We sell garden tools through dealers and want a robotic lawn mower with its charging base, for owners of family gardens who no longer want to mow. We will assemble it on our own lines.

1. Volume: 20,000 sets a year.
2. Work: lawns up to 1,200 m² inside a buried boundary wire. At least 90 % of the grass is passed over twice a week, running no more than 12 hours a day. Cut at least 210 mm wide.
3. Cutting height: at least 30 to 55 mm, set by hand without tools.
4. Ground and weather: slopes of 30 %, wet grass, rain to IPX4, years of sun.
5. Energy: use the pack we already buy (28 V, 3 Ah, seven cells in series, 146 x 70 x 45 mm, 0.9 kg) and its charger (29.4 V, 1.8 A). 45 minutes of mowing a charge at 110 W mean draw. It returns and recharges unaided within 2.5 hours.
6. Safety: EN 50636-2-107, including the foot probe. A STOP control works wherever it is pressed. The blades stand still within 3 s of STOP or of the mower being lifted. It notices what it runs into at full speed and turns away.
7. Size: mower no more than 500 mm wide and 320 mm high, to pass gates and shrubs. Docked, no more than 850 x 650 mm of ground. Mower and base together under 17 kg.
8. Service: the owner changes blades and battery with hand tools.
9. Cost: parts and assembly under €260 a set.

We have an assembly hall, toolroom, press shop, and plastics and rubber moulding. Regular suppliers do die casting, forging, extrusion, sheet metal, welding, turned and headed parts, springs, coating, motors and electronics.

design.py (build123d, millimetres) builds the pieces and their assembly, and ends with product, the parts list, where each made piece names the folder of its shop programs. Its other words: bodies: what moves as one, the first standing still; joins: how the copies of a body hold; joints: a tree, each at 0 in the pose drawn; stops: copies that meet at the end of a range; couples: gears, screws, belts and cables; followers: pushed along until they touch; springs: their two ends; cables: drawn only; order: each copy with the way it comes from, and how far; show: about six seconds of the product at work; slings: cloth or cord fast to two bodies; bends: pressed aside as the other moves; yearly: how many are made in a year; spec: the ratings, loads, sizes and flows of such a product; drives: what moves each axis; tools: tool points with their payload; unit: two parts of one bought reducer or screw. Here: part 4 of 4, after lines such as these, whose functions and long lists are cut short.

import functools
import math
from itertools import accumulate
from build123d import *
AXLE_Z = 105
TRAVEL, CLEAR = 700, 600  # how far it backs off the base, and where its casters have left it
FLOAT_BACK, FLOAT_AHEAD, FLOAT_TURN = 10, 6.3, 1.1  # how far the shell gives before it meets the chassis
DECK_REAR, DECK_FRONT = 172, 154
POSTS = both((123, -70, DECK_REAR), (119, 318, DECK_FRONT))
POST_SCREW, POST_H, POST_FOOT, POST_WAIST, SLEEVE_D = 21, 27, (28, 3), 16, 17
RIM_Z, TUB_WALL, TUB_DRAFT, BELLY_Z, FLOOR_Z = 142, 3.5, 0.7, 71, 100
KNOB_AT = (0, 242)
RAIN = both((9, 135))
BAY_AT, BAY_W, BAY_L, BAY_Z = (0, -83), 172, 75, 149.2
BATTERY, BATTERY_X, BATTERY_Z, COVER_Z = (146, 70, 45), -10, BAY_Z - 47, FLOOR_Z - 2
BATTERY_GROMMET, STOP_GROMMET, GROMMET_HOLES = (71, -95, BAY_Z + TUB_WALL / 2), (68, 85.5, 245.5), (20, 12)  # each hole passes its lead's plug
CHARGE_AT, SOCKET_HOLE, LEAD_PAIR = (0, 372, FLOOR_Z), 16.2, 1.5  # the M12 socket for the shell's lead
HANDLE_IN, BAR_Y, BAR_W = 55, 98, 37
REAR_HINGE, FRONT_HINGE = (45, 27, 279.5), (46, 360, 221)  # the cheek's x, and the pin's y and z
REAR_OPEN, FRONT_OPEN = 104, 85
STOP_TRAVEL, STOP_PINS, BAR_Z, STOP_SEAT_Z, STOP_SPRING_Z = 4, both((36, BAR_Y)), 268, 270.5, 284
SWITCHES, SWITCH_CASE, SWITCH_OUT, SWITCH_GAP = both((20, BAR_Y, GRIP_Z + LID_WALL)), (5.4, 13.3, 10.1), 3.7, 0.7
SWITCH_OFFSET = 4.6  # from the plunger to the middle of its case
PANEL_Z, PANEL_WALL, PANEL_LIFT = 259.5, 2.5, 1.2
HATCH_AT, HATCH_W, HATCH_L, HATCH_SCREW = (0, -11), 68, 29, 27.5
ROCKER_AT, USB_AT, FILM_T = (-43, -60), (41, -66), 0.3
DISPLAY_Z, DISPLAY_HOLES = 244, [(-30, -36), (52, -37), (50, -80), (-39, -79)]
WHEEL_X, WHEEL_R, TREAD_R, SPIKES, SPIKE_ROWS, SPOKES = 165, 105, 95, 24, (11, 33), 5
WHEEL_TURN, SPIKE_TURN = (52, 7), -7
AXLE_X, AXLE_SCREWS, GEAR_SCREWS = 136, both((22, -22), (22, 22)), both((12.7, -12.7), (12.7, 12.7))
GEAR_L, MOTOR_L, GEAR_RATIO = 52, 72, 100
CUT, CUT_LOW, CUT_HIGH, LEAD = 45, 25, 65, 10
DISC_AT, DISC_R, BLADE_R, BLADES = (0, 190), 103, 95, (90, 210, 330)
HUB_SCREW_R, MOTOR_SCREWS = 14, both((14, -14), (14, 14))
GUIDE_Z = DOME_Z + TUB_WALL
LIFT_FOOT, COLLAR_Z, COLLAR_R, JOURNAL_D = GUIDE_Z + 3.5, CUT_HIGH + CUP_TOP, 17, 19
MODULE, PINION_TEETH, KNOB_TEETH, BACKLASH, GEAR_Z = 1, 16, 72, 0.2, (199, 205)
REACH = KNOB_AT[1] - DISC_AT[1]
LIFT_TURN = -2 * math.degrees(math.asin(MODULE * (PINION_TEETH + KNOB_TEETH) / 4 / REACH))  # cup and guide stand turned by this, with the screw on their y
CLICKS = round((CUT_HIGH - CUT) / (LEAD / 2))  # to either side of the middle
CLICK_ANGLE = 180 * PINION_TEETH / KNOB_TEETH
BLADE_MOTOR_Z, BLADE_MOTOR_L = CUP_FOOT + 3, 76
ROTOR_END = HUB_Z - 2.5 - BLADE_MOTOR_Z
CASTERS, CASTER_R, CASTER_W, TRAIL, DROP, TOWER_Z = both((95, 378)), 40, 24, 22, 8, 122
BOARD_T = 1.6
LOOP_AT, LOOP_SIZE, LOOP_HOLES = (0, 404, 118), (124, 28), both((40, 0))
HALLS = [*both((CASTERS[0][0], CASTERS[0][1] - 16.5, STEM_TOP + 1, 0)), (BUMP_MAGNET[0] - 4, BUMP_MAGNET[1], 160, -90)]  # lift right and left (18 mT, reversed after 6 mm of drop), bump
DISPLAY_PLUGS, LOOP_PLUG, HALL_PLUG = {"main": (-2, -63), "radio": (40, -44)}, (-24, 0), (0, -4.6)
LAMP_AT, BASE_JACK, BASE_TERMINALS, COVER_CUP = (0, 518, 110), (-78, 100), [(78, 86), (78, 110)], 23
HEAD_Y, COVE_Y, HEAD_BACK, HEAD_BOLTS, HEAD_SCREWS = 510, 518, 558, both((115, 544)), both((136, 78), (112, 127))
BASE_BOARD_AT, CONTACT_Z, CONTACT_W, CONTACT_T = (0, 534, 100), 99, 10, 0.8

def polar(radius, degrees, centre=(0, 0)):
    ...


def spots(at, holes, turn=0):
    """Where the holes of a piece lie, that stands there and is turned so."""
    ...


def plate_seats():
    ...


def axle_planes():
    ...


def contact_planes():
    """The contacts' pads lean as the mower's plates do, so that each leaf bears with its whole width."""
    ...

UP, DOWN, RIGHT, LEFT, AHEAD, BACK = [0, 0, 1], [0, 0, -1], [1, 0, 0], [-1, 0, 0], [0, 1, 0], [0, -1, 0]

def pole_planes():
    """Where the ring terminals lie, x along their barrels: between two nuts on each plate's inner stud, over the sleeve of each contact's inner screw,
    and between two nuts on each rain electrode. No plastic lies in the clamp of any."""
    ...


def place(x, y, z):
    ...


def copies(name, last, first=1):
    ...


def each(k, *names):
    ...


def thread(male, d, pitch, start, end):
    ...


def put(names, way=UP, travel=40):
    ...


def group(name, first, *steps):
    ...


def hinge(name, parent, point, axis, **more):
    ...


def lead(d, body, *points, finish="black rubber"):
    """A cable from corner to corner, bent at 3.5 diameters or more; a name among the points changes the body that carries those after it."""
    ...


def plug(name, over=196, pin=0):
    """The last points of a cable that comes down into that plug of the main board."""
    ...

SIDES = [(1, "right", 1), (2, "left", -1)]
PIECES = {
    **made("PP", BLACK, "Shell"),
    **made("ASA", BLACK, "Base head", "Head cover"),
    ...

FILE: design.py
PIECES["Circlip"]["flexible"] = PIECES["Magnet retainer"]["flexible"] = True
PIECES["Rain electrode"]["threads"] = [thread(True, 3, 0.5, (0, 0, 0), (0, 0, -10))]
PIECES["Wire terminal"]["threads"] = [thread(True, 8, 1, (0, 0, 0), (0, 0, -9))]
PIECES["Supply jack"]["threads"] = [thread(True, 16, 1.5, (0, 0, 0), (0, 0, -10))]
PIECES["Charge socket"]["threads"] = [*PIECES["Supply jack"]["threads"], thread(True, 12, 1, (0, 0, 4), (0, 0, 14))]
PIECES["Charge plug"]["threads"] = [thread(False, 12, 1, (0, 0, 6), (0, 0, 14.5))]
PIECES["Socket nut"]["threads"] = [thread(False, 16, 1.5, (0, 0, 0), (0, 0, 3))]
PIECES["Disc insert"]["threads"] = [thread(False, 4, 0.7, (0, 0, 0), (0, 0, -8))]
PIECES["Gearbox case"]["threads"] = [thread(False, 3, 0.5, (*p, 0), (*p, -8)) for p in GEAR_SCREWS]
PIECES["Blade stator"]["threads"] = [thread(False, 4, 0.7, (*p, 0), (*p, 11)) for p in MOTOR_SCREWS]
PIECES["Blade rotor"]["threads"] = [thread(False, 4, 0.7, (0, 0, ROTOR_END), (0, 0, ROTOR_END + 12))]

BASE_PARTS = [*each(1, "Base plate", "Base head", "Head cover", "Head cord", "Base board", "Status lamp", "Supply jack"), "Socket nut-2", *copies("Screw O-ring", 22, 19),
              *(copy for name in ("Head bolt", "Head nut", "Base contact", "Wire terminal", "Terminal O-ring", "Panel nut") for copy in copies(name, 2)),
              *(copy for name in ("Head cover screw", "Contact sleeve", "Contact screw", "Contact washer", "Contact nut", "Base board screw") for copy in copies(name, 4)),
              *copies("Ring terminal", 4, 3), *copies("Wave washer", 4, 3)]
CHASSIS_PARTS = {
    1: ["Tub", "Upper chassis", "Sealing cord", "Battery", "Battery cover", "Battery gasket", "Main board", "Loop board", "Guide", "Gear bridge", "Bellows", "Clamp ring", "Detent", "Handle", "Grip cover", "Nose block", "Panel",
        "Panel gasket", "Keypad film", "Index plate", "Hatch", "Radio module", "Display board", "Display", "Key mat", "USB socket", "USB flap", "Rocker boot", "Rocker switch", "Hatch gasket", "Bump board", "Battery pad", "Vent",
        "Battery grommet", "STOP grommet", "Charge socket", "Socket nut", "Charge plug"],
    2: ["Loop board screw", "Rain electrode", "Electrode nut", "Axle housing", "Axle seal", "Gearbox case", "Wheel stator", "Lip seal", "Guide rod", "Bridge screw", "Detent screw", "STOP spring", "Switch case", "Grip screw",
        "Nose screw", "Hatch screw", "Drain washer", "Hinge O-ring", "Hall board", "Dust cap"],
    18: ["Screw O-ring"], 6: ["Guide screw", "Hall board screw"], 8: ["Axle screw", "Gearbox screw", "Post screw"], 12: ["Chassis screw"],
    4: ["Battery cover screw", "Main board screw", "Outer ring", "Caster bush", "Handle screw", "Hinge pin", "Catch magnet", "Panel screw", "Display screw", "Shell post", "Post clamp"]}
RAIN_TERMINALS = [copies("Ring terminal", 6, 5), copies("Wave washer", 6, 5), copies("Terminal nut", 4, 3)]

BODIES = {
    "base": BASE_PARTS,
    "chassis": [copy for count, names in CHASSIS_PARTS.items() for name in names for copy in copies(name, count)] + [copy for names in RAIN_TERMINALS for copy in names],
    **{f"{side} wheel": [*each(k, "Wheel", "Tyre", "Wheel cover", "Trim ring", "Wheel shaft", "Gearbox output", "Circlip", "Drive pin", "Wheel pin", "Hub shim", "Wheel washer", "Wheel nut"), *copies("Inner ring", 2 * k, 2 * k - 1)] for k, side, _ in SIDES},
    **{f"{side} rotor": each(k, "Wheel rotor") for k, side, _ in SIDES},
    **{f"{side} caster": each(k, "Caster fork", "Caster stem", "Lift magnet", "Stem screw", "Caster axle", "E-clip") for k, side, _ in SIDES},
    **{f"{side} caster wheel": each(k, "Caster wheel") for k, side, _ in SIDES},
    "knob": each(1, "Knob", "Knob gear", "Neck O-ring"),
    "lift screw": ["Lift screw-1"],
    "cutter lift": [*each(1, "Motor cup", "Motor O-ring", "Shield", "Blade stator"), *copies("Motor screw", 4)],
    "disc": [*each(1, "Disc", "Hub", "Hub washer", "Hub bolt", "Blade rotor"), *copies("Disc screw", 3), *copies("Disc insert", 3), *copies("Blade screw", 3)],
    **{f"blade {k}": each(k, "Blade") for k in (1, 2, 3)},
    "shell": [*each(1, "Shell", "Sensor magnet", "Magnet retainer"), *copies("Plate stud", 4), *copies("Plate nut", 4),
              *(copy for name in ("Plate frame", "Charging plate", "Ring terminal", "Wave washer", "Terminal nut") for copy in copies(name, 2))],
    "rear lid": ["Rear lid-1", *copies("Catch screw", 2)],
    "front lid": ["Front lid-1", *copies("Catch screw", 4, 3)],
    "STOP": ["STOP cap-1", *copies("STOP washer", 4), *copies("STOP screw", 4)],
    **{f"{side} switch": each(k, "Switch plunger") for k, side, _ in SIDES},
}

JOINS = [
    *([*each(k, a, b), how] for k in (1, 2) for a, b, how in (
        ("Lip seal", "Axle housing", "press"), ("Circlip", "Wheel shaft", "snap"), ("Drive pin", "Gearbox output", "press"), ("Wheel pin", "Wheel shaft", "press"), ("Wheel cover", "Wheel", "snap"),
        ("Tyre", "Wheel", "glue"), ("Trim ring", "Wheel cover", "glue"), ("Caster stem", "Caster fork", "press"), ("Caster axle", "Caster fork", "press"), ("E-clip", "Caster axle", "snap"))),
    *([f"{name}-{k}", f"{seat}-1", how] for k in (1, 2) for name, seat, how in (
        ("Guide rod", "Guide", "press"), ("Guide rod", "Gear bridge", "press"), ("Dust cap", "Tub", "press"), ("Drain washer", "Upper chassis", "glue"), ("Switch case", "Grip cover", "glue"))),
    *([name, "Base head-1", "press"] for name in copies("Contact sleeve", 4)),
    *([f"{name}-{k}", f"{seat}-{(k + 1) // 2}", "press"] for k in range(1, 5) for name, seat in (("Outer ring", "Axle housing"), ("Inner ring", "Wheel shaft"), ("Plate stud", "Charging plate"))),
    *([name, "Tub-1", "press"] for name in copies("Caster bush", 4)),
    *([name, "Disc-1", "press"] for name in copies("Disc insert", 3)),
    *([name, seat, "snap"] for name, seat in zip(each(1, "Battery grommet", "STOP grommet", "Vent"), ("Tub-1", "Upper chassis-1", "Upper chassis-1"))),
    *([name, seat, "press"] for name, seat in zip(copies("Hinge pin", 4), ("Handle-1", "Handle-1", "Nose block-1", "Nose block-1"))),
    *([name, seat, "glue"] for name, seat in zip(copies("Catch magnet", 4), ("Panel-1", "Panel-1", "Upper chassis-1", "Upper chassis-1"))),
    ["Sensor magnet-1", "Shell-1", "press"], ["Magnet retainer-1", "Shell-1", "press"], ["Knob-1", "Knob gear-1", "press"], ["Index plate-1", "Upper chassis-1", "glue"], ["Status lamp-1", "Base head-1", "glue"],
    ["Keypad film-1", "Panel-1", "glue"], ["Battery gasket-1", "Battery cover-1", "glue"], ["Radio module-1", "Panel-1", "glue"], ["USB flap-1", "Panel-1", "press"], ["Rocker switch-1", "Panel-1", "snap"],
    ["Battery pad-1", "Tub-1", "glue"], ["Keypad film-1", "Display-1", "glue"], ["Display-1", "Display board-1", "solder"], ["USB socket-1", "Display board-1", "solder"],
]

SCREW_AT = polar(REACH, 90 + LIFT_TURN, DISC_AT)
JOINTS = [
    {"name": "travel", "type": "slide", "on": "base", "moves": "chassis", "at": place(0, 0, 0), "axis": BACK, "range": [0, TRAVEL], "lifts_off": True, "comes_out": True},
    *(hinge(f"{side} wheel", "chassis", (s * WHEEL_X, 0, AXLE_Z), RIGHT) for _, side, s in SIDES),
    *(hinge(f"{side} rotor", "chassis", (s * (AXLE_X - GEAR_L), 0, AXLE_Z), RIGHT) for _, side, s in SIDES),
    *({"name": f"{side} caster", "type": "turn-slide", "on": "chassis", "moves": f"{side} caster", "at": place(*p, FLOOR_Z), "axis": UP, "range": {"slide": [-DROP, 0], "turn": [-180, 180]}, "after": {"travel": CLEAR}, "lifted": True, "holds_by": "load"} for (_, side, _), p in zip(SIDES, CASTERS)),
    *(hinge(f"{side} caster wheel", f"{side} caster", (x, y - TRAIL, CASTER_R), RIGHT) for (_, side, _), (x, y) in zip(SIDES, CASTERS)),
    hinge("knob", "chassis", (*KNOB_AT, GEAR_Z[0]), UP, range=[-CLICKS * CLICK_ANGLE, CLICKS * CLICK_ANGLE], holds_by=["Detent-1", "Lift screw-1"]),
    hinge("lift screw", "chassis", (*SCREW_AT, COLLAR_Z), UP),
    {"name": "cutter lift", "type": "slide", "on": "chassis", "moves": "cutter lift", "at": place(*DISC_AT, GUIDE_Z), "axis": UP, "range": [CUT_LOW - CUT, CUT_HIGH - CUT]},
    hinge("disc", "cutter lift", (*DISC_AT, CUT + BLADE_MOTOR_Z), UP),
    *(hinge(f"blade {k}", "disc", (*polar(BLADE_R, a, DISC_AT), CUT), UP) for k, a in enumerate(BLADES, 1)),
    {"name": "bump", "type": "turn-slide", "on": "chassis", "moves": "shell", "at": place(0, POSTS[0][1], DECK_REAR + POST_H), "axis": AHEAD, "about": UP,
     "range": {"slide": [-FLOAT_BACK, FLOAT_AHEAD], "turn": [-FLOAT_TURN, FLOAT_TURN]}, "after": {"travel": CLEAR}},
    hinge("rear lid", "chassis", (0, *REAR_HINGE[1:]), LEFT, range=[0, REAR_OPEN], holds_by=["Hinge O-ring-1", "Rear lid-1"]),
    # Magnets hold both lids shut; the open front lid leans past upright on its stop
    hinge("front lid", "chassis", (0, *FRONT_HINGE[1:]), LEFT, range=[0, FRONT_OPEN], holds_by="hand"),
    {"name": "STOP", "type": "slide", "on": "chassis", "moves": "STOP", "at": place(0, BAR_Y, BAR_Z), "axis": DOWN, "range": [0, STOP_TRAVEL]},
    *({"name": f"{side} switch", "type": "slide", "on": "chassis", "moves": f"{side} switch", "at": place(*p), "axis": DOWN, "range": [0, STOP_TRAVEL - SWITCH_GAP]} for (_, side, _), p in zip(SIDES, SWITCHES)),
]


def axle_steps(k, out):
    """The bearings are pressed with the shaft's collar on the anvil; the gearmotor slides in after them."""
    back, rings = [-v for v in out], [each(2 * k - n, "Outer ring", "Inner ring") for n in (1, 0)]
    across_shaft = Vector(axle_planes()[k - 1].y_dir).rotate(Axis((0, 0, 0), out), WHEEL_TURN[k - 1])
    return [group(f"gearmotor {k}", each(k, "Gearbox case", "Gearbox output", "Wheel stator", "Wheel rotor"), put(each(k, "Drive pin"), across_shaft)),
            group(f"axle {k}", each(k, "Axle housing"), put(rings[0], back), put(each(k, "Wheel shaft"), back, 80), put(rings[1], out, 60), put(each(k, "Circlip"), out, 50), put(each(k, "Lip seal"), out, 50),
                  put(each(k, "Hub shim"), out), put(each(k, "Wheel pin"), across_shaft), put(copies("Screw O-ring", 4 * k, 4 * k - 3), back, 10), put(each(k, "Axle seal"), back, 10),
                  put(f"@gearmotor {k}", back), put(copies("Gearbox screw", 4 * k, 4 * k - 3), out)),
            put(f"@axle {k}", out, 140), put(copies("Axle screw", 4 * k, 4 * k - 3), out)]

def wheel_steps(k, out):
    return [group(f"wheel {k}", each(k, "Wheel"), put(each(k, "Tyre"), out, 50)), put(f"@wheel {k}", out, 70), put(each(k, "Wheel washer"), out), put(each(k, "Wheel nut"), out), put(each(k, "Wheel cover"), out), put(each(k, "Trim ring"), out, 10)]


def caster_steps(k):
    return [group(f"caster {k}", each(k, "Caster fork"), put(each(k, "Caster stem")), put(each(k, "Caster wheel"), DOWN, 60), put(each(k, "Caster axle"), RIGHT, 50), put(each(k, "E-clip"), CLIP_WAY, 15)),
            put(f"@caster {k}", DOWN, 50), put(each(k, "Lift magnet")), put(each(k, "Stem screw")), put(each(k, "Dust cap"))]


def plate_steps(k, out):
    return [group(f"plate {k}", each(k, "Charging plate"), put(copies("Plate stud", 2 * k, 2 * k - 1), out, 15))]


def fit_plate(k, out):
    return [put(each(k, "Plate frame"), out), put(f"@plate {k}", out), put(copies("Plate nut", 2 * k, 2 * k - 1), -out, 15), *(put(copy, -out, 12) for copy in each(k, "Ring terminal", "Wave washer", "Terminal nut"))]


def driving(back, swivel, trailed, disc, seconds):
    move = {"travel": back, "disc": disc}
    for _, side, s in SIDES:
        move |= {f"{side} wheel": round(math.degrees(back / WHEEL_R), 1), f"{side} caster.turn": s * swivel, f"{side} caster wheel": round(math.degrees(trailed / CASTER_R), 1)}
    return {"move": move, "seconds": seconds, "steady": True}


CLIP_WAY, LEAF_WAY = list(-Plane(origin=(0, 0, 0), z_dir=LEFT).x_dir), contact_planes()[0].z_dir
ORDER = [
    {"put": ["Tub-1"]}, put("Battery grommet-1", UP, 12), put("Charge socket-1", DOWN), put("Socket nut-1"), put("Battery pad-1", DOWN, 60),
    group("guide", "Guide-1", put(copies("Guide rod", 2))), put("@guide"), put("Bellows-1", DOWN, 60), put("Clamp ring-1", DOWN, 60), put(copies("Guide screw", 6)),
    group("lift", "Motor cup-1", put("Motor O-ring-1", UP, 110), put(["Blade stator-1", "Blade rotor-1"], UP, 130), {**put("Lift screw-1", UP, 60), "lead": LEAD, "at": place(*SCREW_AT, COLLAR_Z)}),
    put("@lift", UP, 140), put("Detent-1", Vector(AHEAD).rotate(Axis.Z, LIFT_TURN), 20), put(copies("Detent screw", 2)), put("Gear bridge-1"), put(copies("Bridge screw", 2)),
    # The gear goes on with its flat ahead while the cup stands at the middle click
    put("Knob gear-1"), put("Neck O-ring-1"),
    put("Shield-1", DOWN), put(copies("Motor screw", 4), DOWN), put("Hub-1", DOWN), put("Hub washer-1", DOWN), put("Hub bolt-1", DOWN),
    *axle_steps(1, RIGHT), *axle_steps(2, LEFT),
    put(["Caster bush-1", "Caster bush-3"], DOWN), put(["Caster bush-2", "Caster bush-4"]), *caster_steps(1), *caster_steps(2),
    put(copies("Hall board", 2)), put(copies("Hall board screw", 4)), put("Loop board-1"), put(copies("Loop board screw", 2)), put("Main board-1"), put(copies("Main board screw", 4)),
    group("grip", "Grip cover-1", *(put(each(k, "Switch case", "Switch plunger")) for k in (1, 2))),
    group("handle", "Handle-1", put(copies("STOP spring", 2)), put("STOP cap-1"), *(put(copy, DOWN) for k in range(1, 5) for copy in each(k, "STOP washer", "STOP screw")), put("@grip", DOWN), put(copies("Grip screw", 2), DOWN),
          put(copies("Hinge O-ring", 2), UP, 10), put("Rear lid-1"), put("Hinge pin-1", LEFT, 14), put("Hinge pin-2", RIGHT, 14), put(copies("Catch screw", 2), DOWN, 15)),
    group("nose", "Nose block-1", put("Front lid-1"), put("Hinge pin-3", LEFT, 14), put("Hinge pin-4", RIGHT, 14), put(copies("Catch screw", 4, 3), DOWN, 15)),
    group("panel", "Panel-1", put("Keypad film-1"), put("Rocker boot-1"), put("Rocker switch-1"), put("Key mat-1", DOWN), put("Display-1", DOWN), put("USB socket-1", DOWN), put("Display board-1", DOWN),
          put(copies("Display screw", 4), DOWN), put("USB flap-1"), put("Radio module-1"), put("Hatch gasket-1"), put("Hatch-1"), put(copies("Hatch screw", 2)), put(copies("Catch magnet", 2))),
    group("upper", "Upper chassis-1", put(each(1, "STOP grommet", "Vent"), UP, 12), put(copies("Drain washer", 2), DOWN, 20), put("Index plate-1"), put(copies("Screw O-ring", 18, 9), UP, 10),
          put(copies("Rain electrode", 2)), put(copies("Electrode nut", 2), DOWN), *(put(names, DOWN, 12) for names in RAIN_TERMINALS), put("Bump board-1", DOWN), put(copies("Hall board screw", 6, 5), DOWN),
          put(copies("Catch magnet", 4, 3)), put("Panel gasket-1"), put("@panel"), put(copies("Panel screw", 4)), put("@handle"), put(copies("Handle screw", 4), DOWN), put("@nose"), put(copies("Nose screw", 2), DOWN)),
    put("Sealing cord-1"), put("@upper", UP, 100), put(copies("Chassis screw", 12)),
    {**put("Knob-1", UP, 90), "aside": {name: [0, 190, 150] for name in BODIES["front lid"]}},
    *wheel_steps(1, RIGHT), *wheel_steps(2, LEFT),
    put(copies("Shell post", 4)), put(copies("Post clamp", 4)), put(copies("Post screw", 8)),
    *(step for k, seat in enumerate(plate_seats(), 1) for step in plate_steps(k, seat.z_dir)),
    group("shell", "Shell-1", put("Sensor magnet-1", DOWN), put("Magnet retainer-1", DOWN), *(step for k, seat in enumerate(plate_seats(), 1) for step in fit_plate(k, seat.z_dir))),
    put("@shell", UP, 280), put("Charge plug-1", DOWN),
    group("disc", "Disc-1", put(copies("Disc insert", 3), DOWN), put(copies("Blade", 3), DOWN), put(copies("Blade screw", 3), DOWN)),
    put("@disc", DOWN), put(copies("Disc screw", 3), DOWN),
    put("Battery-1", DOWN, 60), put("Battery gasket-1", DOWN), put("Battery cover-1", DOWN), put(copies("Battery cover screw", 4), DOWN),
    group("cover", "Head cover-1", put(copies("Terminal O-ring", 2), AHEAD), put(["Supply jack-1", *copies("Wire terminal", 2)], AHEAD), put(["Socket nut-2", *copies("Panel nut", 2)], BACK),
          put(["Head cord-1", *copies("Screw O-ring", 22, 19)], BACK)),
    group("base", "Base plate-1", put("Base head-1"), put(copies("Head bolt", 2), DOWN), put(copies("Head nut", 2), UP, 8), put(copies("Contact sleeve", 4), LEAF_WAY, 10), put(copies("Base contact", 2), LEAF_WAY, 20),
          put(copies("Contact screw", 4), LEAF_WAY, 20), *(put(names, -LEAF_WAY, 10) for names in (copies("Contact washer", 4), copies("Ring terminal", 4, 3), copies("Wave washer", 4, 3), copies("Contact nut", 4))),
          put("Status lamp-1", AHEAD), put("Base board-1", AHEAD), put(copies("Base board screw", 4), AHEAD), put("@cover", AHEAD), put(copies("Head cover screw", 4), AHEAD)),
    put("@base", AHEAD, TRAVEL),
]


def barrel(k, out=0):
    """The end of a ring terminal's barrel, or a point so far beyond it."""
    return tuple(pole_planes()[k].from_local_coords((13 + out, 0, 1.9)))


def charging_leads(s):
    """One pole: from its plate to the plug, which is undone before the shell is lifted off, and from the socket to the main board."""
    (_, y, z), x, finish = CHARGE_AT, LEAD_PAIR * s, "red rubber" if s > 0 else "black rubber"
    return [lead(2.4, "shell", barrel(s < 0), barrel(s < 0, 14), (s * 30, 462, 88), "chassis", (x, 432, z - 23), (x, y + 28, z - 23), finish=finish),
            lead(2.4, "chassis", (x, y, z + 10), (x, y, 124), (66 + x, 318, 124), (108 + x, 262, 124 - x), (106 + x, 135, 128), (86 + x, 98, 192 + x), *plug("charge", 192 + x, 1.25 * s), finish=finish)]


def stop_lead(switch, s):
    (x, y, z), (out_x, out_y, _), run = switch, STOP_GROMMET, LEAD_PAIR * s
    return lead(2.6, "chassis", (x, y + SWITCH_OFFSET - SWITCH_CASE[1] / 2, z + 5), (x, out_y + run, z + 5), (out_x, out_y + run, z + 5), (out_x, out_y + run, 206), (26 + run, 66, 205), (22 + run, 30 + run, 192), *plug("stop", 192, 2 * s))


def motor_lead(side, s):
    x = s * (AXLE_X - GEAR_L - MOTOR_L + 6)
    return lead(5, "chassis", (x, 20, AXLE_Z), (x, 40, AXLE_Z + 8), (s * 52, 112, 132), (s * 52, 112, 196), *plug(f"{side} motor"))


def lift_lead(side, s):
    (x, y), z = spots((s * HALLS[0][0], HALLS[0][1]), [HALL_PLUG])[0], HALLS[0][2] + BOARD_T + 1.5
    return lead(3, "chassis", (x, y - 2, z), (x, y - 18, z), (s * 118, 270, 127), (s * 118, 130, 128), (s * 92, 92, 200), (s * 88, 66, 200), *plug(f"{side} lift", 200))


def base_lead(d, *points):
    """A wire in the base's head; None stands for the height of the plugs over the board."""
    return lead(d, "base", *((x, y or BASE_BOARD_AT[1] + BOARD_T + 3, z) for x, y, z in points))


CABLES = [
    lead(6.5, "chassis", *((BATTERY_GROMMET[0], y, BATTERY_Z + 14) for y in (BAY_AT[1] + 16, BATTERY_GROMMET[1])), (*BATTERY_GROMMET[:2], 200), *plug("battery", 200)),
    *(lead(2.6, "chassis", (ROCKER_AT[0] + x, ROCKER_AT[1] + y, PANEL_Z - 24), (ROCKER_AT[0] + x, ROCKER_AT[1] + y, 217 + y), (-35 + x, 26 - x, 219 + y), (52 - x, 26 - x, 214 + y), *plug("switch", 202 + y, (x + 2 * y) / -2.5), finish="red rubber")
      for y in (-3.5, 3.5) for x in (-3.5, 3.5)),
    lead(4.5, "chassis", (*DISPLAY_PLUGS["main"], DISPLAY_Z - 7), (*DISPLAY_PLUGS["main"], 214), (12, 15, 206), (-42, 15, 198), (-40, -63, 192), *plug("display", 192)),
    lead(1.6, "chassis", (6, HATCH_AT[1], PANEL_Z - 6), (17, HATCH_AT[1], PANEL_Z - 6), (17, HATCH_AT[1], 224), (*DISPLAY_PLUGS["radio"], 224), (*DISPLAY_PLUGS["radio"], DISPLAY_Z - 7)),
    *(motor_lead(side, s) for _, side, s in SIDES),
    lead(5, "cutter lift", (0, 172, CUT + BLADE_MOTOR_Z + BLADE_MOTOR_L + 2.4), (0, 136, 157), "chassis", (0, 120, 204), *plug("blade motor", 204)),
    *(lift_lead(side, s) for _, side, s in SIDES),
    *(cable for s in (1, -1) for cable in charging_leads(s)),
    lead(3, "chassis", *((*spots(LOOP_AT, [LOOP_PLUG])[0], z) for z in (125, 146)), (-66, 320, 140), (-104, 250, 134), (-104, 132, 136), (-80, 98, 192), *plug("loop", 192)),
    lead(3, "chassis", (HALLS[2][0] - 6.6, HALLS[2][1], 163.1), (98, HALLS[2][1], 164.5), (87, -15, 172), (84, -17, 190), (40, -16, 186), (40, 8, 186), *plug("bump", 186)),
    *(stop_lead(switch, s) for switch, s in zip(SWITCHES, (1, -1))),
    *(lead(1.6, "chassis", barrel(k), barrel(k, 23), (-22 + x / 4, 45 + x / 4, 204), *plug("rain", 204, -x / 9)) for k, (x, _) in enumerate(RAIN, 4)),
    *(base_lead(1.6, (BASE_JACK[0], HEAD_BACK - 7, BASE_JACK[1] + z), (BASE_JACK[0], None, BASE_JACK[1] + z), (-52, None, 100 + z)) for z in (-1.25, 1.25)),
    *(base_lead(1.6, (x, HEAD_BACK - 10, z), (x, None, z), (62, None, 100 + z_pin), (52, None, 100 + z_pin)) for (x, z), z_pin in zip(BASE_TERMINALS, (-1.25, 1.25))),
    *(base_lead(1.6, barrel(k), barrel(k, 18), (s * 1.25, None, 69), (s * 1.25, None, 76)) for k, s in ((2, 1), (3, -1))),
    *(base_lead(1.1, (x, COVE_Y + 7.5, LAMP_AT[2]), (x, 529, 132), (x, None, 132), (x, None, 124)) for x in (-1.25, 1.25)),
]

product = {
    "name": "Robotic lawn mower RM24 on its charging base",
    "yearly": 20000,
    "pieces": PIECES,
    "bodies": BODIES,
    "joins": JOINS,
    "joints": JOINTS,
    "stops": [
        {"joint": "rear lid", "at": 0, "between": ["Catch screw-1", "Catch magnet-1"]}, {"joint": "rear lid", "at": REAR_OPEN, "between": ["Rear lid-1", "Handle-1"]},
        {"joint": "front lid", "at": 0, "between": ["Catch screw-3", "Catch magnet-3"]}, {"joint": "front lid", "at": FRONT_OPEN, "between": ["Front lid-1", "Nose block-1"]},
        {"joint": "STOP", "at": 0, "between": ["STOP washer-1", "Handle-1"]}, {"joint": "STOP", "at": STOP_TRAVEL, "between": ["STOP cap-1", "Handle-1"]},
        {"joint": "cutter lift", "at": CUT_LOW - CUT, "between": ["Motor cup-1", "Guide-1"]}, {"joint": "cutter lift", "at": CUT_HIGH - CUT, "between": ["Motor cup-1", "Lift screw-1"]},
        *({"joint": f"{side} caster.slide", "at": end, "between": [f"{name}-{k}", f"Caster bush-{2 * k - lower}"]} for k, side, _ in SIDES for end, name, lower in ((0, "Caster fork", 1), (-DROP, "Lift magnet", 0))),
        *({"joint": "bump.slide", "at": end, "between": ["Shell-1", "Upper chassis-1"]} for end in (-FLOAT_BACK, FLOAT_AHEAD)),
    ],
    "couples": [
        *({"follows": f"{side} rotor", "drive": f"{side} wheel", "ratio": GEAR_RATIO, "between": each(k, "Wheel rotor", "Gearbox output"), "unit": True} for k, side, _ in SIDES),
        {"follows": "lift screw", "drive": "knob", "ratio": -KNOB_TEETH / PINION_TEETH, "between": ["Lift screw-1", "Knob gear-1"]},
        {"follows": "cutter lift", "drive": "lift screw", "ratio": -LEAD / 360, "between": ["Motor cup-1", "Lift screw-1"]},
    ],
    "followers": [{"joint": f"{side} switch", "between": [f"Switch plunger-{k}", "STOP cap-1"], "toward": -1} for k, side, _ in SIDES],
    "drives": [
        *({"joint": f"{side} wheel", "by": each(k, "Wheel stator", "Wheel rotor"), "rated": 4.8, "peak": 10, "speed": 218} for k, side, _ in SIDES),
        {"joint": "disc", "by": ["Blade stator-1", "Blade rotor-1"], "rated": 0.25, "peak": 0.5, "speed": 17400},
    ],
    "tools": [{"on": "Disc-1", "at": place(*DISC_AT, CUT), "payload_kg": 0}],
    "slings": [["Bellows-1", "chassis", "cutter lift"]],
    "bends": [["Detent-1", "Lift screw-1"], *(each(k, "Base contact", "Charging plate") for k in (1, 2))],
    "springs": [
        *({"copy": f"Shell post-{k}", "from": ["chassis", place(x, y, z)], "to": ["shell", place(x, y, z + POST_H)]} for k, (x, y, z) in enumerate(POSTS, 1)),
        *({"copy": f"STOP spring-{k}", "from": ["chassis", place(*p, STOP_SEAT_Z)], "to": ["STOP", place(*p, STOP_SPRING_Z)]} for k, p in enumerate(STOP_PINS, 1)),
    ],
    # Rails: battery 28 V, 12 A peak, on two cores a pole, through fuse F1 (15 A) and the rocker; from it on the main board 12 V 1 A (gate drive, brake relay),
    # 5 V 1 A (Hall sensors of the motors, USB) and 3.3 V 0.4 A (logic, display, radio). The base takes a bought charger at its socket (constant current 1.8 A,
    # then 29.4 V; not drawn) and switches it to its contacts; in the mower the charge passes a switch and a shunt of the controller's, a diode and a 4 A fuse.
    # The 5 V converter is fed through a diode each from the rocker and from the charging plates, so that the controller also runs on the base with a flat pack.
    # Right and left wheel motor, limited to 3 A, and blade motor, limited to 6.3 A: a DRV8312 and a shunt each, and an 8-core cable for phases and Hall sensors.
    # Blade brake: a relay that puts the motor on two resistors whenever its coil has no current; the disc stops in 1.7 s. There is no holding brake and no fan.
    # STOP: two normally closed switches, 2 cores each. Lift: a Hall board at each caster, two channels, 4 cores; its magnet turns them on at rest.
    # Either switch, a lift or the watchdog clears a latch, which cuts the gate drive of all three bridges and the relay's coil until the mower is started anew;
    # the rocker's second pole cuts them too. Bump: bump board, 4 cores. Boundary coils: loop board, 4 cores. Rain: two electrodes, a wire each.
    # Keys, display, USB and radio: display board, 8 cores. Leads to the upper chassis have loops for lifting it, and the shell's lead has a plug under the nose.
    "cables": CABLES,
    "order": ORDER,
    "show": [
        {"move": {"front lid": FRONT_OPEN, "rear lid": REAR_OPEN}, "seconds": 0.7},
        {"move": {"knob": CLICKS * CLICK_ANGLE}, "seconds": 0.8},
        {"move": {"front lid": 0, "rear lid": 0}, "seconds": 0.6},
        driving(70, 180, 0, 0, 0.4), driving(310, 180, -240, -1080, 1.4), driving(240, 0, -240, -1620, 0.4), driving(0, 0, -480, -2880, 1.4),
        {"move": {"STOP": STOP_TRAVEL}, "seconds": 0.2},
        {"move": {"STOP": 0}, "seconds": 0.2},
    ],
    "spec": {"grams": 15200, "volts": 28, "watts": 110, "ip": "X4", "run_hours": 0.75},
}
